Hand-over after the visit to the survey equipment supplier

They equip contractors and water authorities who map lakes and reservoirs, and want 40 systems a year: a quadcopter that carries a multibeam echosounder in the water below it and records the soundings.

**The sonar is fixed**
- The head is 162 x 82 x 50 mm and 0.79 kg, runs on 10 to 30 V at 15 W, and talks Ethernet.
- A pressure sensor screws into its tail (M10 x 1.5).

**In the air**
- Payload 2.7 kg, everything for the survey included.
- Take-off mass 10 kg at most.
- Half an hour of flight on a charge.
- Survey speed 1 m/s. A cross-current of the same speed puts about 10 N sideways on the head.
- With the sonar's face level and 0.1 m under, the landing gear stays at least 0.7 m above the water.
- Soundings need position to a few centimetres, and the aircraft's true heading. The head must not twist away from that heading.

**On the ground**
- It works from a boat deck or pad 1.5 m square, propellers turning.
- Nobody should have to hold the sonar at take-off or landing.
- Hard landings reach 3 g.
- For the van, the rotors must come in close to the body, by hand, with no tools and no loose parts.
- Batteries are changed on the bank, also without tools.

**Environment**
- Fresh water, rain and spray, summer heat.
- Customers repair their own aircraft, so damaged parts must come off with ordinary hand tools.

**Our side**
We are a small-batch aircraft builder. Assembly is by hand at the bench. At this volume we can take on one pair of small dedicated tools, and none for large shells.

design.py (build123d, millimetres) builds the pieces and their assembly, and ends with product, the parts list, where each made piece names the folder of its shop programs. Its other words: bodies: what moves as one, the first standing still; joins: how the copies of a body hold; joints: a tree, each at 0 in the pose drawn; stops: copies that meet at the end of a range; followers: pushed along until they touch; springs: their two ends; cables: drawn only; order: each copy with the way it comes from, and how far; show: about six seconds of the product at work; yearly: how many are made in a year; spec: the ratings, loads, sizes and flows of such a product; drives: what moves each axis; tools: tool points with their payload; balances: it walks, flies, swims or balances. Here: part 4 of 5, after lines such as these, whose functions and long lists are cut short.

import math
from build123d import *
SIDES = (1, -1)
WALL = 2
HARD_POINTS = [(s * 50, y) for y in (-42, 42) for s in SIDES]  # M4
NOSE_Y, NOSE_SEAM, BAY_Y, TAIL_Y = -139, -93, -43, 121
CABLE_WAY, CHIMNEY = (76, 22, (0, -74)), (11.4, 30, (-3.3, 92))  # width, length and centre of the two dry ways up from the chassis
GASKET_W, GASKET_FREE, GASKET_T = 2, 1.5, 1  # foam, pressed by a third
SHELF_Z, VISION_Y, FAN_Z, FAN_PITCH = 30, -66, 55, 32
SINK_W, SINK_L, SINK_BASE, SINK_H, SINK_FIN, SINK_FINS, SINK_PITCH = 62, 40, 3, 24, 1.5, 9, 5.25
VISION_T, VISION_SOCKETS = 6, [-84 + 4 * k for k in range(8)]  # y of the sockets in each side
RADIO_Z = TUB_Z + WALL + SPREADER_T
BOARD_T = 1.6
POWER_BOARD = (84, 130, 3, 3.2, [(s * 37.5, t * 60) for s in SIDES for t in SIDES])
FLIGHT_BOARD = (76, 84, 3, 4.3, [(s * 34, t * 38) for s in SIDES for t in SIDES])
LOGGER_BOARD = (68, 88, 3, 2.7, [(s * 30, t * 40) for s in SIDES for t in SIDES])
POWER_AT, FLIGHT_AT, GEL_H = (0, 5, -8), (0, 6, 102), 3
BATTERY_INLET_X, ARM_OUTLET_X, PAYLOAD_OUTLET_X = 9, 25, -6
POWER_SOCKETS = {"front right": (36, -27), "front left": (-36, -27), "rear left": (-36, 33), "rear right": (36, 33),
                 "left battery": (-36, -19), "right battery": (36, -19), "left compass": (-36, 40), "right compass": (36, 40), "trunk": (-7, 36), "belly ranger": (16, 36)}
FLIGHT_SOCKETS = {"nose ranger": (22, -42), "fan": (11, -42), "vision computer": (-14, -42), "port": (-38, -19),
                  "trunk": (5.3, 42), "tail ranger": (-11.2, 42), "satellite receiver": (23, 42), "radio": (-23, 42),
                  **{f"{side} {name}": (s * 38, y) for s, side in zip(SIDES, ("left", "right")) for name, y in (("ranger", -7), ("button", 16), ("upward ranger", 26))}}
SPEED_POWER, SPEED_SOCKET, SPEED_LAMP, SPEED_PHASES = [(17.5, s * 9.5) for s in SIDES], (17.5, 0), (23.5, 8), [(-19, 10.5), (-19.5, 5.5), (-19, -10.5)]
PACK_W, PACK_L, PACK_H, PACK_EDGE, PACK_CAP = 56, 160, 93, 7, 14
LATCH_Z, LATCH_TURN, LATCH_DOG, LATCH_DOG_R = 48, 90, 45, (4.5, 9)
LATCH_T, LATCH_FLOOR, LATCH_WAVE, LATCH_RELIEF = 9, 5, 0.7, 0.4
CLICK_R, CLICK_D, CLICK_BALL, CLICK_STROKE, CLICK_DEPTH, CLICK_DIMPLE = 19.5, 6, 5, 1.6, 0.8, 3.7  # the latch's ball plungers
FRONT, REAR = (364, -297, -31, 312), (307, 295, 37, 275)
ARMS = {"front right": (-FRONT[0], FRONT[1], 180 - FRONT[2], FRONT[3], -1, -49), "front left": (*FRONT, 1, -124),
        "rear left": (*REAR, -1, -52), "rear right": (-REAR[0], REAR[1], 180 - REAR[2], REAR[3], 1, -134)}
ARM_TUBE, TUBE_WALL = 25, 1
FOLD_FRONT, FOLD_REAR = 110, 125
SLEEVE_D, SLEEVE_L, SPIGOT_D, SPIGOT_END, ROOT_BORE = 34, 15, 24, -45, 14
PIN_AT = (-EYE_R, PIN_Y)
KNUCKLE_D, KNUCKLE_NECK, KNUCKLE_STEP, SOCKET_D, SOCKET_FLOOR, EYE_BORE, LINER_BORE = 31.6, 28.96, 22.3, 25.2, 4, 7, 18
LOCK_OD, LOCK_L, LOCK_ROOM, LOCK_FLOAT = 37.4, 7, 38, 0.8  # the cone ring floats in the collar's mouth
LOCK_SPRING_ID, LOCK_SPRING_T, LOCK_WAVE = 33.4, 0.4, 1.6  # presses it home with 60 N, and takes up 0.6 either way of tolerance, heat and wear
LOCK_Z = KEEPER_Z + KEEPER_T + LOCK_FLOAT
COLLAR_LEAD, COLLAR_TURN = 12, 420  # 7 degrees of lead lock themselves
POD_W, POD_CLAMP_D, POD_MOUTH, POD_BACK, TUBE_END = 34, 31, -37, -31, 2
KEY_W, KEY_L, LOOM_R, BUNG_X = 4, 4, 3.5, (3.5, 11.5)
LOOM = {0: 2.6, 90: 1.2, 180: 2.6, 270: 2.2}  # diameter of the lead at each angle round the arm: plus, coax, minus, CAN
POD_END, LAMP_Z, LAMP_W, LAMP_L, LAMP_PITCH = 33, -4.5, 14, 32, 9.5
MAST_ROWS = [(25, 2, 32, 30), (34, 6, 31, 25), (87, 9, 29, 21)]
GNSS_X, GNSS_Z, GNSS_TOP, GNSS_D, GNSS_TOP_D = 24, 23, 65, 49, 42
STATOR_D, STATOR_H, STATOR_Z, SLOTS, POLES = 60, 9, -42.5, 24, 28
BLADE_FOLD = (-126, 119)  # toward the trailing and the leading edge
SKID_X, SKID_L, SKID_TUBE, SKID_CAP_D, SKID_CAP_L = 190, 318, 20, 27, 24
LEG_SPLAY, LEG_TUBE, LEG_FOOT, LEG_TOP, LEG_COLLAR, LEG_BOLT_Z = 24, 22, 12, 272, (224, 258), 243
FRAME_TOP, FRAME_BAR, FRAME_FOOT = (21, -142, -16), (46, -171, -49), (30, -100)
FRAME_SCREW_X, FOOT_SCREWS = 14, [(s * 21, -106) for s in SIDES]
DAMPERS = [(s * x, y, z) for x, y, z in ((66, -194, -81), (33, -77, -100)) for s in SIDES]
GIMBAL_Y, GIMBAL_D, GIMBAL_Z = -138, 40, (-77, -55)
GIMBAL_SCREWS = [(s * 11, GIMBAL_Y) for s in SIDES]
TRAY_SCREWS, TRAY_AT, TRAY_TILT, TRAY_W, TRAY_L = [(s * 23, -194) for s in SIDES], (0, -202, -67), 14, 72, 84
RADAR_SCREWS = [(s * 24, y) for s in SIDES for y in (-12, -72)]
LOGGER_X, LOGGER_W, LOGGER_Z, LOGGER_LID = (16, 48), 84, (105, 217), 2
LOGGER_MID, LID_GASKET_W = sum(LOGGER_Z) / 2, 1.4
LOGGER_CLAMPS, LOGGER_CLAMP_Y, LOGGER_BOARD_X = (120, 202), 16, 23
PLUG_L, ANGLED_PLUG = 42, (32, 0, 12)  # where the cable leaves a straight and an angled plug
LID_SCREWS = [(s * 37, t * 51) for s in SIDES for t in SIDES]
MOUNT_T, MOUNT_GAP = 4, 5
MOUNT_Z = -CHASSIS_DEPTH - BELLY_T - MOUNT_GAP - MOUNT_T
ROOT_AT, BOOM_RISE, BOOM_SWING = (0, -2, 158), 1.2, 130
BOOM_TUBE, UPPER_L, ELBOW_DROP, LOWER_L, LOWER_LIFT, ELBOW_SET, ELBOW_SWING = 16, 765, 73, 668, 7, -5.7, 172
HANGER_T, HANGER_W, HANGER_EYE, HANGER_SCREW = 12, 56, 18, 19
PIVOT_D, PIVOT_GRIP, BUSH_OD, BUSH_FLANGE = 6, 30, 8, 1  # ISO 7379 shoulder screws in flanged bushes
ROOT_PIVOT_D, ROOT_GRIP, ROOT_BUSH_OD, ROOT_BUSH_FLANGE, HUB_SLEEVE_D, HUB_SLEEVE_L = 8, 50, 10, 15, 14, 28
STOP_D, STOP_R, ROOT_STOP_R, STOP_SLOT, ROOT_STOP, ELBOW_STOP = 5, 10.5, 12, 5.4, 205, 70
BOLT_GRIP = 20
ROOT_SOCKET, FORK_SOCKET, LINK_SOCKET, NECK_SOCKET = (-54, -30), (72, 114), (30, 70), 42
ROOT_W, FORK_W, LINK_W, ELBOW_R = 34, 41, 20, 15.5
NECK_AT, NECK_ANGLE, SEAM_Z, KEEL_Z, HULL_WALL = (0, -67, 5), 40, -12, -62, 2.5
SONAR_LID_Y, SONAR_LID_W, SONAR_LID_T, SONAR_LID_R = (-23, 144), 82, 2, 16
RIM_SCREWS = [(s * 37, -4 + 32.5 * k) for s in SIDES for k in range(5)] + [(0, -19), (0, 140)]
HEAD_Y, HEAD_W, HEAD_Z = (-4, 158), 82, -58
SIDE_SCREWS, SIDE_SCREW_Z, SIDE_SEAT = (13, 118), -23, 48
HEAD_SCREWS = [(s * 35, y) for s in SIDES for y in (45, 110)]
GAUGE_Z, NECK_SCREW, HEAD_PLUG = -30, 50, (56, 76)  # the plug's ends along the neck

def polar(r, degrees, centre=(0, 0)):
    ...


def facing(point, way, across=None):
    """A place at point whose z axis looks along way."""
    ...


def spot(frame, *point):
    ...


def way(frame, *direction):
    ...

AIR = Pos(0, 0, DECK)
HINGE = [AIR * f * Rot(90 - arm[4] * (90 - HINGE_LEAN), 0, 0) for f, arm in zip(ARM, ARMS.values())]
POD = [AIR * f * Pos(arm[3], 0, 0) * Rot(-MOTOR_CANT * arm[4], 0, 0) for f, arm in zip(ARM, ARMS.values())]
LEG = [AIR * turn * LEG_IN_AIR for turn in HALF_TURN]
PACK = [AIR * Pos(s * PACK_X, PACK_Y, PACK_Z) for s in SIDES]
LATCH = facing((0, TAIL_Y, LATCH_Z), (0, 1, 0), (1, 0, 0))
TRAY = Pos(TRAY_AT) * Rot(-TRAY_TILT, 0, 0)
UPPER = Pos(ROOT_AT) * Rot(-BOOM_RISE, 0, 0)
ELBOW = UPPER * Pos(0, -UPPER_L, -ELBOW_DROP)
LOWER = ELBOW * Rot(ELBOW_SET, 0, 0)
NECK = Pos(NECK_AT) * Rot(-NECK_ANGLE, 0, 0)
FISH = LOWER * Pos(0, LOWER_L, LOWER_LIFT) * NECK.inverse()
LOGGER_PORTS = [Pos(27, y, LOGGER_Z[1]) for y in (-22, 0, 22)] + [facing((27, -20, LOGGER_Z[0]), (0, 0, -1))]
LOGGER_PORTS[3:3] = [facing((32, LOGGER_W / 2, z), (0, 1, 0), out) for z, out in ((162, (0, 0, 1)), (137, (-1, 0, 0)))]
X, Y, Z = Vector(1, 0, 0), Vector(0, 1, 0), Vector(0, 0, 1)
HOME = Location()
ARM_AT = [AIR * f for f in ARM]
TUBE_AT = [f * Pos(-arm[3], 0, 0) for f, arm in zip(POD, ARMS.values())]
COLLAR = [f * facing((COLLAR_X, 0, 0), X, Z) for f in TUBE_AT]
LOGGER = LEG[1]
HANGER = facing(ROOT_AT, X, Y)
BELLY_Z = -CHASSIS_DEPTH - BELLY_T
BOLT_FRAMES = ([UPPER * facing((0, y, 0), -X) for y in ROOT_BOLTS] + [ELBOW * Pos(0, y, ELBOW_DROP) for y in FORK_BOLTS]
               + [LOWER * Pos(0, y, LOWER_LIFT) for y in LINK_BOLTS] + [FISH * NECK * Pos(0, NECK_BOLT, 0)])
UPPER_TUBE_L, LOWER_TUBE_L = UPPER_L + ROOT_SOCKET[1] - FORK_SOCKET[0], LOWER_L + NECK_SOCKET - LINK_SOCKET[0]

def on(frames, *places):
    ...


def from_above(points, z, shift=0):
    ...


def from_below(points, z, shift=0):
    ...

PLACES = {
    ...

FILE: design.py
    "Frame screw": on(AIR, *[facing((s * FRAME_SCREW_X, NOSE_Y - 5, FRAME_TOP[2]), -Y) for s in SIDES], *from_below(FOOT_SCREWS, BELLY_Z - 3)),
    "Damper": on(AIR, *[Pos(p) for p in DAMPERS]),
    "Gimbal screw": on(AIR, *from_below(GIMBAL_SCREWS, GIMBAL_Z[0] - 4)),
    "Tray screw": on(AIR, *from_above(TRAY_SCREWS, TRAY_AT[2])),
    "Radar altimeter": on(AIR, TRAY),
    "Radar screw": on(AIR * TRAY, *from_above(RADAR_SCREWS, 0)),
    "Logger case": [LOGGER],
    "Logger clamp": on(LOGGER, *[Pos(0, 0, z) for z in LOGGER_CLAMPS]),
    "Clamp screw": on(LOGGER, *[facing((-5.5, s * LOGGER_CLAMP_Y, z), -X) for z in LOGGER_CLAMPS for s in SIDES]),
    "Logger board": on(LOGGER, facing((LOGGER_BOARD_X, 0, LOGGER_MID), X, Y)),
    "Logger board screw": on(LOGGER, *[facing((LOGGER_BOARD_X + BOARD_T, y, LOGGER_MID + z), X) for y, z in LOGGER_BOARD[4]]),
    "Logger lid": on(LOGGER, facing((LOGGER_X[1], 0, LOGGER_MID), X, Y)),
    "Logger lid screw": on(LOGGER, *[facing((LOGGER_X[1] + LOGGER_LID, y, LOGGER_MID + z), X) for y, z in LID_SCREWS]),
    "Logger gasket": on(LOGGER, facing((LOGGER_X[1] - GASKET_T, 0, LOGGER_MID), X, Y)),
    **dict.fromkeys(("Power socket", "Power plug"), on(LOGGER, LOGGER_PORTS[0])),
    "Serial socket": on(LOGGER, *LOGGER_PORTS[1::3]),
    "Bus socket": on(LOGGER, LOGGER_PORTS[2]),
    **dict.fromkeys(("Panel socket", "Cable plug"), on(LOGGER, LOGGER_PORTS[5])),
    **dict.fromkeys(("Aircraft socket", "Aircraft plug"), on(LOGGER, LOGGER_PORTS[3])),
    "Altimeter plug": on(LOGGER, LOGGER_PORTS[4]),
    "Socket cap": on(LOGGER, *LOGGER_PORTS[1:3]),
    "Panel nut": on(on(LOGGER, *LOGGER_PORTS), facing((0, 0, -WALL), -Z)),
    "Mount plate": on(AIR, Pos(0, 0, MOUNT_Z)),
    "Mount spacer": on(AIR, *from_above(HARD_POINTS, MOUNT_Z + MOUNT_T)),
    "Mount screw": on(AIR, *from_below(HARD_POINTS, MOUNT_Z)),
    **dict.fromkeys(("Boom hanger", "Pivot sleeve"), [HANGER]),
    "Hanger screw": on(AIR, *from_above([(0, ROOT_AT[1] + s * HANGER_SCREW) for s in SIDES], MOUNT_Z + MOUNT_T)),
    "Root bush": on(UPPER, *[facing((s * HUB_SLEEVE_L / 2, 0, 0), X * s) for s in SIDES]),
    "Root pivot screw": on(UPPER, facing((ROOT_GRIP / 2, 0, 0), -X)),
    "Root pivot nut": on(UPPER, facing((ROOT_GRIP / 2, 0, 0), X)),
    "Pivot bush": on(LOWER, *[facing((s * LINK_W / 2, 0, 0), X * s) for s in SIDES]),
    "Pivot screw": on(ELBOW, facing((PIVOT_GRIP / 2, 0, 0), -X)),
    "Pivot nut": on(ELBOW, facing((PIVOT_GRIP / 2, 0, 0), X)),
    "Root stop": on(UPPER, facing((-16, *polar(ROOT_STOP_R, ROOT_STOP)), X)),
    "Elbow stop": on(ELBOW, facing((-20, *polar(STOP_R, ELBOW_STOP)), X)),
    "Root fork": [UPPER],
    "Upper tube": on(UPPER, facing((0, ROOT_SOCKET[1], 0), -Y, X)),
    "Elbow fork": [ELBOW],
    "Elbow link": [LOWER],
    "Lower tube": on(LOWER, facing((0, LINK_SOCKET[0], LOWER_LIFT), Y, X)),
    "Boom bolt": on(BOLT_FRAMES, Pos(0, 0, BOLT_GRIP / 2)),
    "Boom nut": on(BOLT_FRAMES, facing((0, 0, -BOLT_GRIP / 2), -Z)),
    **dict.fromkeys(("Fairing deck", "Fairing hull", "Sonar head"), [FISH]),
    "Sonar plug": on(FISH * NECK, facing((0, HEAD_PLUG[1], 0), -Y)),
    "Fairing lid": on(FISH, Pos(0, 0, -SONAR_LID_T)),
    "Rim screw": on(FISH, *from_above(RIM_SCREWS, 0)),
    "Head screw": on(FISH, *from_above(HEAD_SCREWS, SEAM_Z + 4)),
    "Side screw": on(FISH, *[facing((s * SIDE_SEAT, y, SIDE_SCREW_Z), X * s) for y in SIDE_SCREWS for s in SIDES]),
    "Neck screw": on(FISH * NECK, facing((0, NECK_SCREW, -15.5), -Z)),
    "Pressure sensor": on(FISH, facing((0, HEAD_Y[1], GAUGE_Z), Y)),
}


def placed(name, piece):
    return [place * piece for place in PLACES[name]]


# Pieces
GREY, CHARCOAL, BLACK, ORANGE = "#4b545e plastic", "#30363d plastic", "#1b1e23 plastic", "#f4781c plastic"
ANODISED, STEEL = "#24282d anodised aluminium", "stainless steel"
MOTOR = "frameless brushless outrunner motor 6009, 24 slots, 28 poles, 110 KV, 44 V, 18 A"
FAN = "axial fan 40 x 40 x 10 with brushless motor, 12 V, 11 m3/h"
PLUNGER = "ball plunger 4 x 7, smooth, stainless, 4 to 9 N"
CLICK = "ball plunger 6 x 7, smooth, stainless, 6 to 12 N"
CODINGS = {"power": "3 poles", "serial": "4 poles", "aircraft": "5 poles, B-coded", "sonar": "6 poles", "bus": "8 poles"}  # no plug fits another kind's socket
PLATE, BAR, STRONG_BAR = "aluminium 5052-H32", "aluminium 6061-T6", "aluminium 7075-T6"


def made(material, finish, *names):
    return {name: {"folder": name.lower().replace(" ", "_"), "material": material, "finish": finish} for name in names}


def standard(size, *names, finish=None):
    return {name: {"bought": size, **({"finish": finish} if finish else {})} for name in names}


def unit(title, material, finish, grams, **more):
    return {"bought": title, "material": material, "finish": finish, "grams": grams, **more}


def thread(male, d, pitch, start, end):
    return {"male": male, "d": d, "pitch": pitch, "from": list(start), "to": list(end)}


def carbon(d, length):
    return unit(f"carbon fibre tube {d} x {d - 2 * TUBE_WALL}, {length} long", "carbon fibre epoxy", "#2b3037 plastic", round(math.pi * (d - TUBE_WALL) * TUBE_WALL * length * 0.00155, 1))


PIECES = {
    **made("PA12", GREY, "Chassis", "Body shell", "Nose cover", "Top cover", "Leg socket"),
    **made("PA12", CHARCOAL, "Lock collar", "Motor pod", "Pod cap", "Front cover", "Rear cover", "Antenna tray", "Antenna cap", "Leg collar", "Leg tee", "Nose frame", "Gimbal plate", "Altimeter tray"),
    **made("PA12", BLACK, "Cable clip", "Cable jaw", "Battery case", "Battery cap", "Battery latch", "Root fork", "Elbow fork", "Elbow link", "Fairing hull", "Logger case", "Logger clamp", "Altimeter bracket", "Air hood"),
    **made("PA12", ORANGE, "Fairing deck"),
    # The blades are weighed and paired to 0.02 g, and each propeller is balanced on its hub
    **made("PA6-GF30", "#535e6b plastic", "Blade CCW", "Blade CW"),
    **made(PLATE, ANODISED, "Belly plate", "Mount plate", "Fairing lid", "Logger lid", "Blade strap", "Bridge sink", "Radio spreader"),
    **made(STRONG_BAR, "#4b545e anodised aluminium", "Arm root", "Arm knuckle"),
    **made(STRONG_BAR, ANODISED, "Propeller hub", "Motor bell", "Lock ring"),
    **made(BAR, ANODISED, "Motor base"),
    **made(BAR, "aluminium", "Boom hanger", "Bearing spacer", "Pivot sleeve"),
    **made("aluminium 6063-T6", "aluminium", "Heat sink", "Radio sink"),
    **made("stainless steel 303", STEEL, "Motor shaft"),
    **made("stainless steel 420", STEEL, "Hinge pin"),
    **made("FR4", "green", "Power board", "Flight board", "Speed board", "Battery board", "Logger board"),
    # Machine screws that have no lock nut are set with thread locker
    **standard("TAPPING 2.9x8", "Power board screw"),
    **standard("TAPPING 2.9x9.5", "Belly screw", "Shell screw", "Latch screw", "Tray screw", "Neck screw", finish=STEEL),
    **standard("TAPPING 2.9x13", "Frame screw", "Gimbal screw", "Clamp screw", finish="blackened steel"),
    **standard("TAPPING 2.9x16", "Fan screw"),
    **standard("TAPPING 2.9x16", "Cap screw", finish="blackened steel"),
    **standard("TAPPING 2.9x19", "Sink screw"),
    **standard("TAPPING 2.2x13", "Flight board screw", finish=STEEL),
    **standard("TAPPING 2.2x6.5", "Logger board screw", "Logger lid screw", "Rim screw", finish=STEEL),
    **standard("TAPPING 2.2x9.5", "Nose screw", "Cover screw", finish="blackened steel"),
    **standard("TAPPING 2.2x8", "Plug screw", "Pod screw", finish=STEEL),
    **standard("TAPPING 2.2x9.5", "Clip screw", finish=STEEL),
    **standard("ISO7380 M3x8", "Root screw", "Base screw"),
    **standard("ISO7380 M3x12", "Leg screw"),
    **standard("ISO7380 M3x10", "Strap screw", finish=STEEL),
    **standard("ISO7380 M3x25", "Boom bolt", finish=STEEL),
    **standard("ISO7380 M3x35", "Leg bolt"),
    **standard("ISO7380 M4x12", "Side screw", finish=STEEL),
    **standard("ISO7380 M4x16", "Mount screw", finish=STEEL),
    **standard("ISO7380 M5x12", "Hanger screw", finish=STEEL),
    **standard("ISO4762 M2.5x8", "Port screw", finish=STEEL),
    **standard("ISO4762 M2.5x10", "Speed board screw"),
    **standard("ISO4762 M3x10", "Head screw", finish=STEEL),
    **standard("ISO4762 M3x5", "Guide screw", finish=STEEL),  # with a plain head
    **standard("ISO7089 M5", "Hinge washer", finish=STEEL),
    **standard("ISO7089 M2.5", "Gel washer", finish=STEEL),
    **standard("ISO10642 M3x8", "Hub screw", "Radar screw"),
    **standard("ISO10511 M3", "Leg nut", finish="blackened steel"),
    **standard("ISO10511 M3", "Boom nut", finish=STEEL),
    **standard("ISO7040 M5", "Pivot nut", finish=STEEL),
    **standard("ISO7040 M6", "Root pivot nut", finish=STEEL),
    **standard("INSERT M2.5x4", "Port insert"),
    **standard("INSERT M3x4", "Clip insert"),
    **standard("INSERT M3x6", "Leg insert"),
    **standard("INSERT M4x6", "Belly insert"),
    **standard("ISO10511 M4", "Hinge nut", finish=STEEL),
    **standard("DIN6799 6", "Shaft clip", finish=STEEL),
    "Root stop": unit("hardened dowel pin 5 m6 x 32, stainless C1, ISO 8734", "hardened stainless steel", STEEL, 4.9),
    "Elbow stop": unit("hardened dowel pin 5 m6 x 40, stainless C1, ISO 8734", "hardened stainless steel", STEEL, 6.1),
    **standard("BEARING 688", "Bearing outer ring", "Bearing inner ring"),
    "Front arm tube": carbon(ARM_TUBE, FRONT[3] + TUBE_END - SOCKET_FLOOR),
    "Rear arm tube": carbon(ARM_TUBE, REAR[3] + TUBE_END - SOCKET_FLOOR),
    "Leg tube": carbon(LEG_TUBE, LEG_TOP - LEG_FOOT),
    "Skid tube": carbon(SKID_TUBE, SKID_L - 8),
    "Upper tube": carbon(BOOM_TUBE, UPPER_TUBE_L),
    "Lower tube": carbon(BOOM_TUBE, LOWER_TUBE_L),
    "Stator": unit(MOTOR, "electrical steel and copper", "copper", 125),
    "Magnet ring": unit(MOTOR, "steel and neodymium", "blackened steel", 38),
    "Preload washer": unit("wave spring washer 8.2 x 10.6 x 0.2, free height 1.5, 15 N", "stainless spring steel", STEEL, 0.055, flexible=True),
    **dict.fromkeys(("Latch spring", "Blade spring"), unit("wave spring washer 6.4 x 12 x 0.15, free height 1, for 6 mm shaft, 25 N", "stainless spring steel", STEEL, 0.1, flexible=True)),
    "Arm grommet": unit("rubber sleeve grommet for a 14 mm bore, 11.5 inside, 47 long", "rubber", "black rubber", 2.5),
    "Loom bung": unit("slit rubber sealing insert 24 x 8 for four leads", "rubber", "black rubber", 2.6),
    "Blade washer": unit("PTFE washer 6.2 x 14 x 0.5", "PTFE", "white plastic", 0.14),
    "Latch washer": unit("large washer 3.2 x 12 x 1, A2", "stainless steel", STEEL, 0.8),
    "Eye bush": unit("wrapped composite bush 5 x 7 x 10", "steel, bronze and PTFE", "bronze", 1.3),
    "Cheek bush": unit("wrapped composite bush 5 x 7 x 4", "steel, bronze and PTFE", "bronze", 0.5),
    "Lock spring": unit("wave spring washer 33.4 x 37.4 x 0.4, four waves, free height 3, 60 N at 1.6", "stainless spring steel", STEEL, 0.7, flexible=True),
    "Ring keeper": unit("flat-wire snap ring for a 38 mm bore, 0.6 thick, stainless", "stainless spring steel", STEEL, 0.9, flexible=True),
    "Pivot bush": unit("flanged plain bush 6 x 8 x 6, flange 12, plastic", "filled pa6 with solid lubricant", "dark grey plastic", 0.3),
    "Pivot screw": unit("shoulder screw 6 x 30, M5, ISO 7379, A4", "stainless steel", "blackened steel", 11, threads=[thread(True, 5, 0.8, (0, 0, 0), (0, 0, -9.5))]),
    "Root bush": unit("flanged plain bush 8 x 10 x 10, flange 15, plastic", "filled pa6 with solid lubricant", "dark grey plastic", 0.5),
    "Root pivot screw": unit("shoulder screw 8 x 50, M6, ISO 7379, A4", "stainless steel", "blackened steel", 28, threads=[thread(True, 6, 1, (0, 0, 0), (0, 0, -11))]),
    "Fold spring": unit("disc spring DIN 2093 A, 10 x 5.2 x 0.5, 325 N", "spring steel", "blackened steel", 0.22),
    "Friction washer": unit("friction washer 5.2 x 10 x 1.5, phenolic laminate, ground to 0.02", "phenolic laminate", "brown plastic", 0.13),
    "Knuckle liner": unit("cable bushing 18 x 22 x 4 with rounded bore, nylon", "PA6", BLACK, 0.5),
    "Retaining ring": unit("flat-wire snap ring for a 16 mm bore, 0.5 thick, stainless", "stainless spring steel", STEEL, 0.2, flexible=True),
    "Base limiter": unit("flanged compression limiter 3.2 x 4.5 x 4, steel", "steel", "blackened steel", 0.33),
    "Sink spacer": unit("spacer sleeve 2.7 x 5 x 1, aluminium", "aluminium", "aluminium", 0.04),
    "Gap pad": unit("thermal gap pad 8.5 x 27 x 1.2, 5 W/mK, insulating", "silicone", "#8fa3b8 rubber", 0.8),
    "Cover gasket": unit("self-adhesive EPDM foam strip 2 x 1.5", "EPDM foam", "black rubber", 0.3),
    "Logger gasket": unit("self-adhesive EPDM foam strip 1.4 x 1.5", "EPDM foam", "black rubber", 0.12),
    "Pod gasket": unit("self-adhesive EPDM foam strip 1.4 x 1.5", "EPDM foam", "black rubber", 0.06),
    "Phase seal": unit("silicone single-wire seal for a 3.5 hole and a 1.8 lead, 4.5 long", "silicone", "#c8552d rubber", 0.04),
    "Intake mesh": unit("water-repellent filter mesh, 0.2 openings, cut to 27.6 x 7", "polyester", BLACK, 0.04),
    "Lead grommet": unit("slit rubber grommet for an 8 x 4.6 hole", "rubber", "black rubber", 0.16),
    "Plug grommet": unit("soft rubber ring 3.8 x 7.2 x 1.5", "rubber", "black rubber", 0.05),
    "Plug sleeve": unit("flanged compression limiter 2.3 x 3.8 x 1.6, flange 10 x 0.6, stainless", "stainless steel", STEEL, 0.45),
    "Gel grommet": unit("silicone gel damping grommet for a 4.3 hole, 7 x 7.6", "silicone", "#3f74b5 rubber", 0.26),
    "Cell pad": unit("polyurethane foam pad 134 x 74 x 4", "polyurethane foam", "#3a3d42 rubber", 3),
    "Tail pad": unit("self-adhesive soft polyurethane foam pad 45 x 74 x 3", "polyurethane foam", "#3a3d42 rubber", 0.7),
    "Cell buffer": unit("self-adhesive EPDM foam strip 2 x 3, 45 long", "EPDM foam", "black rubber", 0.04),
    "Pack vent": unit("self-adhesive vent 10 x 0.3, breathing membrane on a polyester carrier", "polyester", "white plastic", 0.03),
    "Boot switch": unit("sealed tactile switch 6 x 6 x 9.5, surface mount", "PA6 and brass", BLACK, 0.35),
    "Latch plunger": unit(CLICK, "stainless steel", STEEL, 0.7),
    "Latch ball": unit(CLICK, "hardened steel", STEEL, 0.5),
    "Plunger body": unit(PLUNGER, "stainless steel", "blackened steel", 0.5),
    "Plunger ball": unit(PLUNGER, "hardened steel", STEEL, 0.06),
    "Board spacer": unit("spacer sleeve 2.7 x 5 x 5, aluminium", "aluminium", "aluminium", 0.2),
    "Mount spacer": unit("spacer sleeve 4.3 x 8 x 5, aluminium", "aluminium", "aluminium", 0.5),
    "Thumb screw": unit("knurled thumb screw M3 x 8, A2", "stainless steel", STEEL, 5, threads=[thread(True, 3, 0.5, (0, 0, 0), (0, 0, -8))]),
    "Skid cap": unit("rubber ferrule for 20 mm tube", "rubber", "#2a2e33 rubber", 7.5),
    "Damper": unit("gimbal damping ball 14 x 11 with pull tail", "silicone", "black rubber", 2),
    "Port cover": unit("sealing cap for the payload port", "rubber", "#4b545e rubber", 4),
    "Port plug": unit("sealed USB-C payload plug, 24 V 4 A", "PC", BLACK, 22),
    "Port socket": unit("sealed USB-C panel socket, 24 V 4 A", "PC", BLACK, 0.8),
    "Cell": unit("lithium polymer pouch cell 3880136, 3.7 V, 5900 mAh", "lithium polymer", "aluminium", 95),
    "Battery plug": unit("blade connector plug, floating, 2 x 40 A and 4 signal pins", "PBT and copper", BLACK, 9),
    "Battery socket": unit("blade connector socket, board mount, 2 x 40 A and 4 signal pins", "PBT and copper", BLACK, 7),
    "Satellite receiver": unit("dual-antenna RTK receiver module, 5 V 1 W", "FR4 in a shield", "nickel", 18),
    "Radio module": unit("2.4 and 5.8 GHz video link module, Ethernet and serial, 5 V 3 W", "FR4 in a shield", "nickel", 22),
    "Compass": unit("three-axis compass module, potted, 19.7 x 30, I2C, 5 V 0.05 W", "FR4 in epoxy", BLACK, 10),
    "Vision computer": unit("vision system-on-module, 12 V 10 W", "FR4 and aluminium", "dark green plastic", 35),
    "Fan frame": unit(FAN, "pbt, glass-filled", BLACK, 9.9),
    "Fan rotor": unit(FAN, "pbt, glass-filled", "dark grey plastic", 6.8),
    "Stereo camera": unit("global-shutter camera module, 10 mm barrel, 3.3 V 0.2 W", "PC and glass", "#0d0f12 plastic", 2),
    "Pilot camera": unit("1080p pilot camera module, 22 mm barrel, 5 V 1 W", "aluminium and glass", "#15181c plastic", 14),
    "Infrared ranger": unit("infrared time-of-flight ranger, 8 m, 5 V 0.3 W", "PC", "#1a0f18 plastic", 3),
    "Upward ranger": unit("flat infrared time-of-flight ranger, 8 m, 5 V 0.3 W", "PC", "#14161a plastic", 4),
    "Beacon": unit("LED strobe beacon, 5 V 1 W", "PC", "#f2efe8 plastic", 3),
    "Button": unit("sealed push button 7 mm, 12 V 0.1 A", "PC", "#8c959e plastic", 1.5),
    "Lamp": unit("LED position lamp 14 x 32, 12 V 0.5 W", "PC", "#d8dde2 plastic", 3),
    "Radio antenna": unit("sleeve dipole antenna, 2.4 and 5.8 GHz", "PC and brass", BLACK, 5),
    "Satellite antenna": unit("multiband helix GNSS antenna 38 x 35, 3.3 V", "PC and FR4", "white plastic", 18),
    "Radar altimeter": unit("radar altimeter, 77 GHz, 0.2 to 40 m, 12 V 2 W", "PBT", "#c9ced3 plastic", 95, threads=[thread(False, 3, 0.5, (x, y, -3), (x, y, -10)) for x, y in RADAR_SCREWS]),
    **{name: unit(f"circular connector M8, {CODINGS[kind]}, panel, front mount, 30 V, 2 A", "brass, nickel plated", "nickel", 5,
                  threads=[thread(True, 10, 0.75, (0, 0, 0), (0, 0, -8)), thread(False, 8, 1, (0, 0, 6), (0, 0, 0))])
       for name, kind in (("Power socket", "power"), ("Serial socket", "serial"), ("Aircraft socket", "aircraft"), ("Panel socket", "sonar"), ("Bus socket", "bus"))},
    "Panel nut": unit("panel nut M10 x 0.75", "brass, nickel plated", "nickel", 1, threads=[thread(False, 10, 0.75, (0, 0, 0), (0, 0, 2.5))]),
    **{name: unit(f"circular cable plug M8, {CODINGS[kind]}, {shape}, 30 V, 2 A", "TPU and brass", finish, 9, threads=[thread(True, 8, 1, (0, 0, 6), (0, 0, 0.5))])
       for name, kind, shape, finish in (("Power plug", "power", "straight", BLACK), ("Cable plug", "sonar", "straight, field-wireable", BLACK),
                                         ("Aircraft plug", "aircraft", "angled", "#e3cf2a plastic"), ("Altimeter plug", "serial", "angled", BLACK))},
    "Sonar plug": unit("underwater cable plug M8, 6 poles, moulded on, 30 V, 2 A, 300 m", "polyurethane and brass", BLACK, 6, threads=[thread(True, 8, 1, (0, 0, 0), (0, 0, -5.5))]),
    "Socket cap": unit("sealing cap M8", "PA6", BLACK, 1, threads=[thread(True, 8, 1, (0, 0, 6), (0, 0, 0.5))]),
    "Sonar head": unit("multibeam echosounder head, 240 kHz, 16 elements, Ethernet, 10 to 30 V 15 W, 300 m", "aluminium and polyurethane", "#26272b plastic", 790,
                       threads=[thread(False, 10, 1.5, (0, HEAD_Y[1], GAUGE_Z), (0, HEAD_Y[1] - 16, GAUGE_Z)), thread(False, 8, 1, spot(NECK, 0, HEAD_PLUG[1], 0), spot(NECK, 0, HEAD_PLUG[1] + 6, 0))]
                       + [thread(False, 3, 0.5, (x, y, SEAM_Z), (x, y, SEAM_Z - 8)) for x, y in HEAD_SCREWS]
                       + [thread(False, 4, 0.7, (s * HEAD_W / 2, y, SIDE_SCREW_Z), (s * (HEAD_W / 2 - 8), y, SIDE_SCREW_Z)) for y in SIDE_SCREWS for s in SIDES]),
    "Pressure sensor": unit("Bar30 pressure sensor, 30 bar, M10 x 1.5 with face O-ring, 3.3 V", "aluminium", "red paint", 12, threads=[thread(True, 10, 1.5, (0, 0, 0), (0, 0, -15))]),
}


# Links, joins and joints
def each(*names):
    return [f"{name}-{k + 1}" for name in names for k in range(len(PLACES[name]))]


def share(k, parts, *names):
    """The copies of these pieces that belong to the k-th of several like units."""
    return [copy for name in names for copy in each(name)[k * len(PLACES[name]) // parts:(k + 1) * len(PLACES[name]) // parts]]


def place_of(copy):
    name, _, number = copy.rpartition("-")
    return PLACES[name][int(number) - 1]


def xyz(vector):
    return [round(v, 4) for v in vector]


def joint(name, kind, parent, frame, axis=Z, **more):
    return {"name": name, "type": kind, "on": parent, "moves": name, "at": xyz(frame.position), "axis": xyz(way(frame, *axis)), **more}


def put(copies, direction=Z, travel=30, frame=None):
    """A step for each copy: it comes from direction, in its own frame unless another is given."""
    return [{"put": [copy], "from": xyz(way(frame or place_of(copy), *direction)), "travel": travel} for copy in copies]


def together(copies, direction, travel, frame):
    return [{"put": copies, "from": xyz(way(frame, *direction)), "travel": travel}]


def group(name, first, steps, direction, travel, frame=HOME):
    return [{"group": name, "steps": [{"put": [first]}, *steps]}, *together([f"@{name}"], direction, travel, frame)]


BODIES = {"airframe": [], "fan": ["Fan rotor-1"], "latch": each("Battery latch", "Latch plunger"),
          "upper boom": each("Root fork", "Upper tube", "Elbow fork", "Root stop", "Elbow stop", "Root pivot screw", "Root pivot nut", "Pivot screw", "Pivot nut")
                        + each("Boom bolt")[:4] + each("Boom nut")[:4],
          "lower boom": each("Elbow link", "Lower tube", "Fairing deck", "Fairing hull", "Fairing lid", "Sonar head", "Rim screw", "Head screw", "Side screw", "Neck screw",
                             "Pressure sensor", "Sonar plug", "Pivot bush") + each("Boom bolt")[4:] + each("Boom nut")[4:]}
CAMERA_SEATS = ["Nose cover-1"] * 2 + ["Body shell-1"] * 6 + ["Top cover-1"] * 2 + ["Belly plate-1"] * 2
RANGER_SEATS = ["Nose cover-1"] + ["Body shell-1"] * 3 + ["Belly plate-1"]
JOINS = [*[[c, "Chassis-1", "press"] for c in each("Belly insert", "Leg insert")],  # knurled inserts are melted in
         *[[c, seat, "glue"] for c, seat in zip(each("Stereo camera", "Infrared ranger"), CAMERA_SEATS + RANGER_SEATS)],
         *[[c, "Top cover-1", "glue"] for c in each("Upward ranger", "Beacon", "Button", "Port socket", "Intake mesh")],
         *[[c, "Top cover-1", "press"] for c in each("Clip insert", "Port insert", "Port cover")],
         *[[c, "Body shell-1", "glue"] for c in each("Satellite receiver", "Radio spreader", "Cover gasket")],
         *[[c, "Radio spreader-1", "glue"] for c in each("Radio module", "Radio sink")],  # with heat-conducting epoxy
         *[[c, "Body shell-1", "press"] for c in each("Lead grommet")],
         *[[c, "Flight board-1", "snap"] for c in each("Gel grommet")],
         *[[c, "Battery latch-1", "glue"] for c in each("Latch plunger")],
         ["Logger gasket-1", "Logger case-1", "glue"], ["Pivot sleeve-1", "Boom hanger-1", "press"],
         ["Pilot camera-1", "Nose cover-1", "glue"],
         *[[c, other, "snap"] for c in each("Damper") for other in ("Nose frame-1", "Gimbal plate-1")],
         *[[c, "Leg tube-2", "clamp"] for c in each("Logger clamp", "Logger case")],
         *[[c, seat, "press"] for c, seat in zip(each("Root bush", "Pivot bush", "Arm grommet"), ["Pivot sleeve-1"] * 2 + ["Elbow link-1"] * 2 + each("Arm root"))],
         ["Root stop-1", "Root fork-1", "glue"], ["Elbow stop-1", "Elbow fork-1", "glue"],
         ["Upper tube-1", "Root fork-1", "glue"], ["Upper tube-1", "Elbow fork-1", "glue"], ["Lower tube-1", "Elbow link-1", "glue"], ["Lower tube-1", "Fairing deck-1", "glue"]]
JOINTS = [joint("fan", "hinge", "airframe", PLACES["Fan rotor"][0]),
          joint("latch", "hinge", "airframe", AIR * LATCH, range=[0, LATCH_TURN], holds_by=["Latch ball-1", "Battery case-1"]),
          # Weight and the water's drag swing the boom; parked, it rests on the fairing with the elbow at its stop
          joint("upper boom", "hinge", "airframe", UPPER, X, range=[0, BOOM_SWING], after={"lower boom": -ELBOW_SWING}, holds_by="load", lifted=True),
          joint("lower boom", "hinge", "upper boom", ELBOW, X, range=[-ELBOW_SWING, 0], holds_by="load", lifted=True)]
STOPS = [*[{"joint": "latch", "at": at, "between": ["Battery latch-1", "Body shell-1"]} for at in (0, LATCH_TURN)],
         *[{"joint": "upper boom", "at": at, "between": ["Root stop-1", "Boom hanger-1"]} for at in (0, BOOM_SWING)],
         *[{"joint": "lower boom", "at": at, "between": ["Elbow link-1", "Elbow stop-1"]} for at in (-ELBOW_SWING, 0)]]

DRIVES = [{"joint": "fan", "by": ["Fan frame-1", "Fan rotor-1"], "rated": 0.001, "peak": 0.002, "speed": 36000}]
FOLLOWERS, SPRINGS, ARM_STEPS, LEG_STEPS, PACK_STEPS = [], [], [], [], []
ARM_TUBES, POD_COVERS = each("Front arm tube", "Rear arm tube"), each("Front cover", "Rear cover")
BLADES = each("Blade CCW")[:2] + each("Blade CW")[:2] + each("Blade CCW")[2:] + each("Blade CW")[2:]


def stowed(side):
    """The setting of an arm that is ready to fold: unlocked, with its blades laid together, and the rear ones turned clear of the front arm."""
    _, y, heading, _, hand, propeller = ARMS[side]
    return {f"{side} collar": COLLAR_TURN, f"{side} rotor": heading - propeller + 90 + 65 * hand * (y > 0), f"{side} blade 1": 90, f"{side} blade 2": -90}


for k, (side, (_, _, _, _, hand, _)) in enumerate(ARMS.items()):
    def own(*names):
        return share(k, 4, *names)

    arm, rotor, collar, ball, lock = (f"{side} {link}" for link in ("arm", "rotor", "collar", "detent", "lock ring"))
    n, tube, cover, blades = k + 1, ARM_TUBES[k], POD_COVERS[k], BLADES[2 * k:2 * k + 2]
    aerial = [f"Radio antenna-{n}"] if k < 2 else share(k - 2, 2, "Antenna tray", "Satellite antenna", "Antenna cap")
    BODIES[arm] = [tube, cover, *aerial, *own("Arm knuckle", "Eye bush", "Guide screw", "Loom bung", "Motor pod", "Pod cap", "Cap screw", "Pod screw", "Lamp", "Motor base", "Stator", "Base screw",
                                              "Speed board", "Board spacer", "Speed board screw", "Bearing outer ring", "Bearing spacer", "Knuckle liner", "Pod gasket", "Base limiter",
                                              "Bridge sink", "Sink spacer", "Gap pad", "Retaining ring", "Phase seal")]
    BODIES[collar], BODIES[ball], BODIES[lock] = own("Lock collar", "Plunger body", "Ring keeper", "Lock spring"), own("Plunger ball"), own("Lock ring")
    BODIES[rotor] = own("Motor bell", "Magnet ring", "Motor shaft", "Bearing inner ring", "Preload washer", "Shaft clip", "Propeller hub", "Hub screw", "Blade strap", "Strap screw",
                        "Blade washer", "Blade spring")
    JOINS += [[tube, f"Arm knuckle-{n}", "glue"], *[[c, tube, "clamp"] for c in own("Motor pod", "Pod cap")], [f"Lamp-{n}", cover, "glue"], [aerial[0], cover, "glue"], *[[c, aerial[0], "glue"] for c in aerial[1:]],
              [f"Eye bush-{n}", f"Arm knuckle-{n}", "press"], [f"Cheek bush-{n}", f"Arm root-{n}", "press"], [f"Plunger body-{n}", f"Lock collar-{n}", "glue"], [f"Ring keeper-{n}", f"Lock collar-{n}", "snap"],
              [f"Loom bung-{n}", f"Motor pod-{n}", "press"], *[[c, f"Motor pod-{n}", "glue"] for c in (cover, f"Pod gasket-{n}")], *[[c, f"Motor base-{n}", "press"] for c in own("Phase seal")],
              [f"Knuckle liner-{n}", f"Arm knuckle-{n}", "press"], [f"Gap pad-{n}", f"Bridge sink-{n}", "glue"], [f"Retaining ring-{n}", f"Motor base-{n}", "snap"],
              [f"Stator-{n}", f"Motor base-{n}", "glue"], *[[c, f"Motor base-{n}", "press"] for c in own("Bearing outer ring")],
              [f"Magnet ring-{n}", f"Motor bell-{n}", "glue"], [f"Motor bell-{n}", f"Motor shaft-{n}", "press"],
              *[[c, f"Motor shaft-{n}", "glue"] for c in own("Bearing inner ring")]]  # retaining compound on a primed shaft; the bell's nose and the clip take the thrust
    behind = side.replace("front", "rear")
    fold = FOLD_FRONT if k < 2 else FOLD_REAR
    JOINTS += [joint(arm, "hinge", "airframe", HINGE[k] * Pos(*PIN_AT, 0), range=[0, fold], holds_by=[f"Lock ring-{n}", f"Arm root-{n}"],
                     after={**stowed(behind), f"{behind} arm": FOLD_REAR, **stowed(side)} if k < 2 else stowed(side)),
               joint(collar, "screw", arm, ARM_AT[k], X, pitch=COLLAR_LEAD, range=[0, COLLAR_TURN], holds_by=[f"Plunger ball-{n}", f"Arm knuckle-{n}"]),
               joint(lock, "slide", collar, PLACES["Lock ring"][k], range=[-LOCK_FLOAT, LOCK_WAVE - LOCK_SPRING_T]),
               joint(ball, "slide", collar, PLACES["Plunger ball"][k], -Z, range=[0, 0.8]),
               joint(rotor, "hinge", arm, POD[k])]
    FOLLOWERS += [{"joint": ball, "between": own("Plunger ball", "Arm knuckle"), "toward": -1}, {"joint": lock, "between": own("Lock ring", "Arm root"), "toward": -1}]
    SPRINGS += [{"copy": f"Lock spring-{n}", "from": [lock, xyz(spot(COLLAR[k], 0, 0, LOCK_Z + LOCK_L))], "to": [collar, xyz(spot(COLLAR[k], 0, 0, LOCK_Z + LOCK_L + LOCK_WAVE))]}]
    STOPS += [{"joint": arm, "at": 0, "between": own("Arm knuckle", "Arm root")},
              {"joint": arm, "at": fold, "between": [tube, ARM_TUBES[3 - k]] if k < 2 else own("Arm knuckle", "Arm root")},
              *[{"joint": collar, "at": at, "between": own("Lock collar", "Guide screw")} for at in (0, COLLAR_TURN)]]
    DRIVES += [{"joint": rotor, "by": own("Stator", "Magnet ring"), "rated": 0.8, "peak": 1.5, "speed": 27000, "brake": False}]
    for j, (copy, spring) in enumerate(zip(blades, own("Blade spring"))):
        name, swing = f"{side} blade {j + 1}", sorted(-hand * a for a in BLADE_FOLD)
        BODIES[name] = [copy]
        JOINTS += [joint(name, "hinge", rotor, place_of(copy), range=swing, holds_by=[spring, copy])]
        STOPS += [{"joint": name, "at": -hand * at, "between": [copy, other]} for at, other in zip(BLADE_FOLD, own("Blade strap", "Propeller hub"))]
    bearings = [list(pair) for pair in zip(own("Bearing outer ring"), own("Bearing inner ring"))]
    motor = group(f"{side} motor", f"Motor base-{n}", [
        *together(bearings[0], -Z, 25, POD[k]), *put(own("Bearing spacer"), -Z), *together(bearings[1], -Z, 15, POD[k]), *put(own("Retaining ring", "Stator"), -Z), *put(own("Phase seal"), Z, 10),
        *group(f"{side} bell", f"Motor bell-{n}", put(own("Magnet ring")) + put(own("Motor shaft"), -Z, 35), -Z, 35, POD[k]),
        *put(own("Preload washer")), *put(own("Shaft clip"), -X, 45), *put(own("Bridge sink", "Gap pad", "Sink spacer", "Board spacer", "Speed board", "Speed board screw"))], -Z, 30, POD[k])
    pod = [*group(f"{side} pod", f"Motor pod-{n}", put(own("Pod gasket"), Z, 20) + put(own("Base limiter"), Z, 15), X, 50, POD[k]), *put(own("Pod cap", "Cap screw", "Loom bung"), Z, 30),
           *group(f"{side} cover", cover, put(own("Lamp")) + put(aerial[:k < 2], -Z, 130), Z, 60, POD[k]), *put(own("Pod screw"), Z, 75)]
    sleeve = group(f"{side} collar", f"Lock collar-{n}", put(own("Lock spring", "Lock ring", "Ring keeper"), -Z, 20), Z, 330, COLLAR[k])
    one_turn_open = dict.fromkeys(own("Lock collar", "Lock spring", "Lock ring", "Ring keeper"), xyz(way(COLLAR[k], 0, 0, COLLAR_LEAD)))
    ARM_STEPS += group(f"{side} arm", f"Arm knuckle-{n}", [
        *put(own("Eye bush")), *put(own("Knuckle liner"), -Z, 20), *put([tube], Z, 50), *sleeve,
        {**put(own("Guide screw"))[0], "aside": one_turn_open},  # before the tube's glue sets
        *together(own("Plunger body", "Plunger ball"), Z, 20, TUBE_AT[k]), *pod,
        *motor,  # the leads hang out of the pod's skirt, and are soldered and plugged to the board before it goes in
        *put(own("Base screw"), Z, 15), *put(aerial if k >= 2 else [], Z, 50), *put(own("Propeller hub"), -Z), *put(own("Hub screw")),
        *put(own("Blade washer") + blades + own("Blade spring", "Blade strap"), -Z), *put(own("Strap screw"))], X, 40, ARM_AT[k])
    thrust, under = own("Hinge washer")
    ARM_STEPS += [*put([*own("Friction washer"), thrust], Y, 15, HINGE[k]), *put(own("Hinge pin"), Z, 42), *put([*own("Fold spring"), under, *own("Hinge nut")], Z, 12)]

for k, side in enumerate(("left", "right")):
    def own(*names):
        return share(k, 2, *names)

    pack, click, n, cells, pads = f"{side} battery", f"{side} latch ball", k + 1, own("Cell"), own("Cell pad")
    BODIES[pack], BODIES[click] = own("Battery case", "Battery cap", "Cell", "Cell pad", "Tail pad", "Cell buffer", "Battery board", "Battery socket", "Boot switch", "Pack vent"), own("Latch ball")
    stack = [pads[1], *cells, pads[0]]  # taped face to face and bonded to the case only in the middle, so that it swells into the pads
    JOINS += [*[[a, b, "glue"] for a, b in zip(stack, stack[1:])], *[[c, f"Battery case-{n}", "glue"] for c in cells[5:7] + own("Battery cap")],
              *[[c, f"Battery cap-{n}", "glue"] for c in own("Battery socket", "Battery board", "Pack vent", "Cell buffer")], [f"Boot switch-{n}", f"Battery board-{n}", "solder"],
              *[[c, f"Battery plug-{n}", "press"] for c in own("Plug grommet")], [f"Tail pad-{n}", cells[5], "glue"], [f"Compass-{n}", f"Leg tube-{n}", "glue"],
              *[[c, f"Leg tee-{n}", "glue"] for c in own("Leg tube", "Skid tube")], *[[c, f"Skid tube-{n}", "press"] for c in own("Skid cap")]]
    JOINTS += [joint(pack, "slide", "airframe", PACK[k], Y, range=[0, PACK_L + 5], comes_out=True, after={"latch": LATCH_TURN}, holds_by=["Battery latch-1", f"Battery case-{n}"]),
               joint(click, "slide", "latch", PLACES["Latch ball"][k], -Z, range=[LATCH_RELIEF + CLICK_DEPTH - CLICK_STROKE, LATCH_RELIEF + CLICK_DEPTH])]
    FOLLOWERS += [{"joint": click, "between": own("Latch ball", "Battery case"), "toward": -1}]
    STOPS += [{"joint": pack, "at": 0, "between": own("Battery socket", "Battery plug")}]
    PACK_STEPS += group(pack, cells[0], [
        *put(cells[1:], X, 10, HOME), *put(pads + own("Tail pad"), Z, 10),
        *group(f"{side} battery board", f"Battery board-{n}", put(own("Battery socket"), -Z, 10) + put(own("Boot switch"), Z, 10), -Y, 15),  # the tabs are soldered in the open, from the front
        *group(f"{side} battery cap", f"Battery cap-{n}", put(own("Pack vent", "Cell buffer"), Z, 20), -Y, 25), *put(own("Battery case"), Y, PACK_L)], Y, PACK_L + 10)
    LEG_STEPS += [*put(own("Leg socket"), X), *put(own("Leg screw")),
                  *group(f"{side} leg", f"Leg tee-{n}", [
                      *put(own("Skid tube"), Z, 200), *put(own("Skid cap")), *group(f"{side} leg tube", f"Leg tube-{n}", put(own("Compass"), -Z, 45), Z, 30, LEG[k]),
                      *put(own("Leg collar"), Z, 60)], -Z, 50, LEG[k]),
                  *put(own("Leg bolt"), Z, 40), *put(own("Leg nut"), Z, 10)]

CAMERAS, RANGERS, BOLTS, NUTS = (each(name) for name in ("Stereo camera", "Infrared ranger", "Boom bolt", "Boom nut"))
ORDER = [
    {"put": ["Chassis-1"]}, *put(each("Belly insert", "Leg insert")),
    *[step for k, f in enumerate(ARM_AT) for step in group(f"root {k + 1}", f"Arm root-{k + 1}", put([f"Arm grommet-{k + 1}"], -Z, 75) + put([f"Cheek bush-{k + 1}"], -Z, 12), X, 40, f)], *put(each("Root screw"), Z, 15),
    *group("shell", "Body shell-1", [
        *put(each("Battery plug", "Plug grommet", "Plug sleeve", "Plug screw", "Lead grommet"), Z, 15), *put(CAMERAS[2:8] + RANGERS[1:4], -Z, 12),
        *put(each("Vision computer", "Heat sink", "Air hood", "Sink screw"), Z, 100),  # the computer goes in with all its leads plugged; their other ends plug into the cameras' backs
        *together(each("Fan frame", "Fan rotor"), -Y, 20, HOME), *put(each("Fan screw", "Satellite receiver")),
        *group("radio", "Radio spreader-1", put(each("Radio module", "Radio sink"), Z, 10), Z, 60),
        *group("flight board", "Flight board-1", put(each("Gel grommet"), Z, 10), Z, 30), *put(each("Gel washer", "Flight board screw", "Cover gasket"))], Z, 30),
    *put(each("Shell screw"), Z, 45), *put(each("Power board", "Power board screw"), Z, 40),
    *group("nose", "Nose cover-1", put(CAMERAS[:2] + RANGERS[:1] + each("Pilot camera"), -Z, 50), -Y, 40), *put(each("Nose screw"), Z, 55),
    *group("lid", "Top cover-1", put(CAMERAS[8:10], -Z) + put(each("Upward ranger", "Beacon", "Button", "Clip insert", "Port insert", "Port socket")) + put(each("Intake mesh"), Y, 12), Z, 20),
    *put(each("Cover screw")), *ARM_STEPS,
    *group("belly", "Belly plate-1", put(CAMERAS[10:] + RANGERS[4:], -Z), -Z, 20), *put(each("Belly screw")), *LEG_STEPS,
    *group("nose frame", "Nose frame-1", put(each("Damper"), -Z), -Z, 60), *put(each("Frame screw"), Z, 20),
    *group("gimbal", "Gimbal plate-1", [
        *put(each("Altimeter bracket"), -Z), *put(each("Gimbal screw")),
        *group("altimeter", "Altimeter tray-1", put(each("Radar altimeter"), -Z) + put(each("Radar screw")), Z, 20), *put(each("Tray screw"))], -Z, 50),
    *group("logger", "Logger case-1", [
        *put(each("Power socket", "Serial socket", "Bus socket", "Aircraft socket", "Panel socket"), Z, 15), *put(each("Panel nut"), Z, 10),
        *put(each("Logger board", "Logger board screw", "Logger gasket", "Logger lid", "Logger lid screw"), Z, 35)], X, 30, LOGGER),
    *put(each("Logger clamp"), -X, 20), *put(each("Clamp screw"), Z, 20), *put(each("Power plug", "Cable plug", "Aircraft plug", "Altimeter plug", "Socket cap"), Z, 8),
    # The sonar's cable goes in bare end first, from the fairing, through each tube and fitting before that is bolted; its plug at the logger is wired on last
    *group("boom", "Elbow fork-1", [
        *put(each("Upper tube"), -Z, 50), *put(each("Root fork"), Y, 35), *put(BOLTS[:4]), *put(NUTS[:4], Z, 12),
        *group("sonar", "Fairing deck-1", [
            *put(each("Lower tube"), -Z, 50), *put(each("Elbow link"), -Y, 50), *put(each("Pivot bush") + BOLTS[4:] + NUTS[4:]),
            *group("head", "Sonar head-1", put(each("Sonar plug"), Z, 10), -Z, 50, FISH), *put(each("Head screw", "Pressure sensor")),
            *put(each("Fairing hull"), -Z, 70), *put(each("Side screw", "Neck screw", "Fairing lid", "Rim screw"))], -Z, 45, ELBOW),
        *group("mount", "Boom hanger-1", put(each("Pivot sleeve"), -Z) + put(each("Root bush", "Mount plate", "Hanger screw", "Mount spacer")), Y, 45, UPPER),
        *put(each("Root pivot screw", "Root pivot nut", "Pivot screw", "Pivot nut", "Root stop", "Elbow stop"), Z, 70)], -Z, 300),
    *put(each("Mount screw"), Z, 22),
    *put(each("Port cover", "Port plug", "Cable clip"), Z, 35), *put(each("Cable jaw"), -X), *put(each("Port screw", "Thumb screw", "Clip screw")),
    *PACK_STEPS, *group("latch", "Battery latch-1", [step for k in range(2) for step in together(share(k, 2, "Latch plunger", "Latch ball"), -Y, 12, HOME)], Y, 30),
    *put(each("Latch spring", "Latch washer", "Latch screw")),
]

# Electrics
# 44.4 V, 24 A in hover and 72 A at peak: 12 cells -> tabs -> battery board (40 A fuse, monitor, thermistor, cut-off) -> blade socket and plug -> 12 AWG
#   -> power board (an ideal diode for each pack, main switch, a 25 A fuse for each arm) -> 16 AWG pair through each arm -> speed board (6 A, 18 A peak) -> three phase leads -> stator
#   No current flows back into a pack; the speed boards watch the bus and brake no harder than it takes
# 24 V 4 A: power board -> top port -> logger board -> 1.5 A fuse -> sonar head (15 W, Ethernet), which reads the pressure sensor inside it; the logger board makes 12 V for the altimeter
# 12 V 2 A: power board -> trunk -> flight board -> a fuse each for the fan and the vision computer -> cameras; each speed board makes its own 12 V for its gate drivers and lamp
# 5 V 2 A: flight board -> a fuse each for the nose ranger, the other rangers, beacon, compasses, satellite receiver and radio; coax runs from the last two to the four antennas
# 3.3 V 0.6 A: the flight processor's own converter, on the 12 V behind a diode and 200 uF, so that it runs on while any of those fuses clears
# CAN: flight board -> trunk -> power board -> each arm's signal lead, which has no ground core -> speed board, which reads the rotor's angle from the windings
# Video: pilot camera -> vision computer -> Ethernet lead -> radio
# Gauges: each pack's processor -> isolator -> blade socket and plug -> power board -> trunk -> a channel of its own on the flight board's multiplexer
# Compasses: each leg's foot -> power board -> trunk -> the multiplexer's channel of that side's pack
# A pack wakes by the switch in its cap, and sleeps again after two idle days. The left button works the power board's main switch without any processor:
#   a press turns the aircraft on, and held for 2 s it cuts the drives and every rail. The right button starts the logging
# The leads of each cover and pod lie in loops, so that they are plugged with it held open. The boards are lacquered
# A lead of several cores is one cable
RED, BROWN, LIGHT, DARK = "red rubber", "brown rubber", "#b4bcc4 rubber", "black rubber"
SOCKET_H, SOCKET_AXIS = BOARD_T + 4.3, BOARD_T + 2.2  # JST GH, upright and lying
INLET_H = BOARD_T + 6.6  # JST PH, the logger board's supply


def via(body, frame, *points):
    return [(body, spot(frame, *point)) for point in points]


def fixed(*points):
    return via("airframe", AIR, *points)


def upright(body, board, socket, rise, height=SOCKET_H):
    """The last two corners of a lead that drops into an upright socket."""
    return via(body, board, (*socket, rise), (*socket, height))


def lead(d, finish, corners):
    """A cable along corners, each rounded to a bend of four diameters, or as much as there is room for."""
    legs = [b - a for (_, a), (_, b) in zip(corners, corners[1:])]
    room = [leg.length * (0.9 if k in (0, len(legs) - 1) else 0.48) for k, leg in enumerate(legs)]
    ways = [leg.normalized() for leg in legs]
    through = [(*corners[0], ways[0])]
    for k, (body, corner) in enumerate(corners[1:-1]):
        trim = min(max(4 * d * math.tan(math.radians(ways[k].get_angle(ways[k + 1]) / 2)), 3 * d), room[k], room[k + 1])
        through += [(body, corner - ways[k] * trim, ways[k]), (body, corner + ways[k + 1] * trim, ways[k + 1])]
    return {"d": d, "finish": finish, "through": [[body, xyz(point), xyz(along)] for body, point, along in through + [(*corners[-1], ways[-1])]]}


def pair(apart, corners):
    """A supply core and its return, side by side."""
    return [lead(1.4, finish, [(body, corner + apart * s) for body, corner in corners]) for finish, s in zip((RED, DARK), SIDES)]


def arm_way(k, side, turn):
    """Through the fold and the tube; the coil in the tube pays out 45 mm when the arm is folded."""
    body, core = f"{side} arm", polar(LOOM_R, turn)
    coil = [(62 + 7.5 * n, *polar(8.5, turn + 60 * n)) for n in range(19)]
    return via("airframe", ARM_AT[k], (SPIGOT_END - 8, *core)) + via(body, TUBE_AT[k], (45, *core), *coil, (215, *core))


def to_power_board(name, rise=15):
    return upright("airframe", PLACES["Power board"][0], POWER_SOCKETS[name], rise)


def to_flight_board(name, out=7):
    x, y = FLIGHT_SOCKETS[name]
    away = (math.copysign(out, x), 0) if abs(x) == FLIGHT_BOARD[0] / 2 else (0, math.copysign(out, y))
    return via("airframe", PLACES["Flight board"][0], (x + away[0], y + away[1], SOCKET_AXIS), (x, y, SOCKET_AXIS))


def to_vision_computer(s, k, lane, z):
    """Down the side of the tower to the k-th socket."""
    y = VISION_SOCKETS[k]
    return fixed((s * lane, y, z), (s * VISION_LANE, y, (z + VISION_Z) / 2), (s * VISION_LANE, y, VISION_Z), (s * (SINK_W / 2 + 1), y, VISION_Z))


def in_chimney(dy, *heights):
    x, y = CHIMNEY[2]
    return fixed(*[(x, y + dy, z) for z in heights])


def from_logger(k, run):
    """The straight run that leaves the plug of a port."""
    start, along = (Vector(ANGLED_PLUG), X) if k in (3, 4) else (Z * PLUG_L, Z)
    return via("airframe", LOGGER * LOGGER_PORTS[k], start, start + along * run)


POWER_ENDS = [POWER_AT[1] + s * POWER_BOARD[1] / 2 for s in (-1, 1)]
XT30_Z, XT60_Z, LANE_Z, LOW_Z = POWER_AT[2] - BOARD_T - 2.6, POWER_AT[2] - BOARD_T - 4.1, 112.5, FLIGHT_AT[2] + SOCKET_AXIS
VISION_LANE, VISION_Z = SINK_W / 2 + 5.3, SHELF_Z + VISION_T / 2
CABLES = []
for k, side in enumerate(ARMS):
    body, s, aft, speed = f"{side} arm", math.copysign(1, ARMS[side][0]), k // 2, PLACES["Speed board"][k]
    end, bend = POWER_ENDS[aft], (-93, 85)[aft]
    for finish, t, pad in zip((RED, DARK), SIDES, SPEED_POWER):
        x, y = s * ARM_OUTLET_X + t * (2.5, -2.5)[aft], bend + t * s * 2.5
        CABLES += [lead(LOOM[90 - 90 * t], finish, fixed((x, end, XT30_Z), (x, y, XT30_Z - 2)) + arm_way(k, side, 90 - 90 * t)
                        + via(body, POD[k], (BUNG_X[1] + 4, t * LOOM_R, 0), (27, t * 10, 0), (27, t * 10, -13)) + via(body, speed, (*pad, 11), (*pad, BOARD_T)))]
    CABLES += [lead(LOOM[270], LIGHT, to_power_board(side)[::-1] + fixed((s * 30, bend + (-3, 2)[aft], -22)) + arm_way(k, side, 270)
                    + via(body, POD[k], (BUNG_X[1] + 3, 0, -LOOM_R), (24.5, -3, -LOOM_R), (24.5, -3, -13)) + upright(body, speed, SPEED_SOCKET, 14)),
               lead(1.2, DARK, via(body, POD[k], (POD_END - 5.8, 4, LAMP_Z + 12), (14, 4, LAMP_Z + 12), (14, 11, -6), (23.5, 6, -8)) + upright(body, speed, SPEED_LAMP, 16)),
               *[lead(1.8, DARK, via(body, speed, (*pad, 0)) + via(body, POD[k], (*pad, STATOR_Z + 2.2))) for pad in SPEED_PHASES]]
    if aft:
        inboard = fixed((9, CHIMNEY[2][1] - 2 + 1.5 * s, 102)) + in_chimney(1.5 * s - 2, 102, -8) + fixed((32 * s, 88, -9))
        outboard = via(body, POD[k], (19, 0, LOOM_R), (19, 0, 13), (GNSS_X, 0, 19), (GNSS_X, 0, GNSS_Z + 1.5))
    else:
        inboard = fixed((-41 + s, 56, RADIO_Z + 2), (-41 + s, 48, RADIO_Z + 2), (-41 + s, 36, 100), (-41 + s, -42, 100), (-20 + 15 * s, -56, 102), (43 * s, -74, 90), (43 * s, -78, 22), (33 * s, -81, 8), (33 * s, -81, -9), (36 * s, -99, -10))
        outboard = via(body, POD[k], (19, 0, LOOM_R), (19, 0, MAST_ROWS[-1][0] - 52))
    CABLES += [lead(LOOM[90], BROWN, inboard + arm_way(k, side, 90) + outboard)]
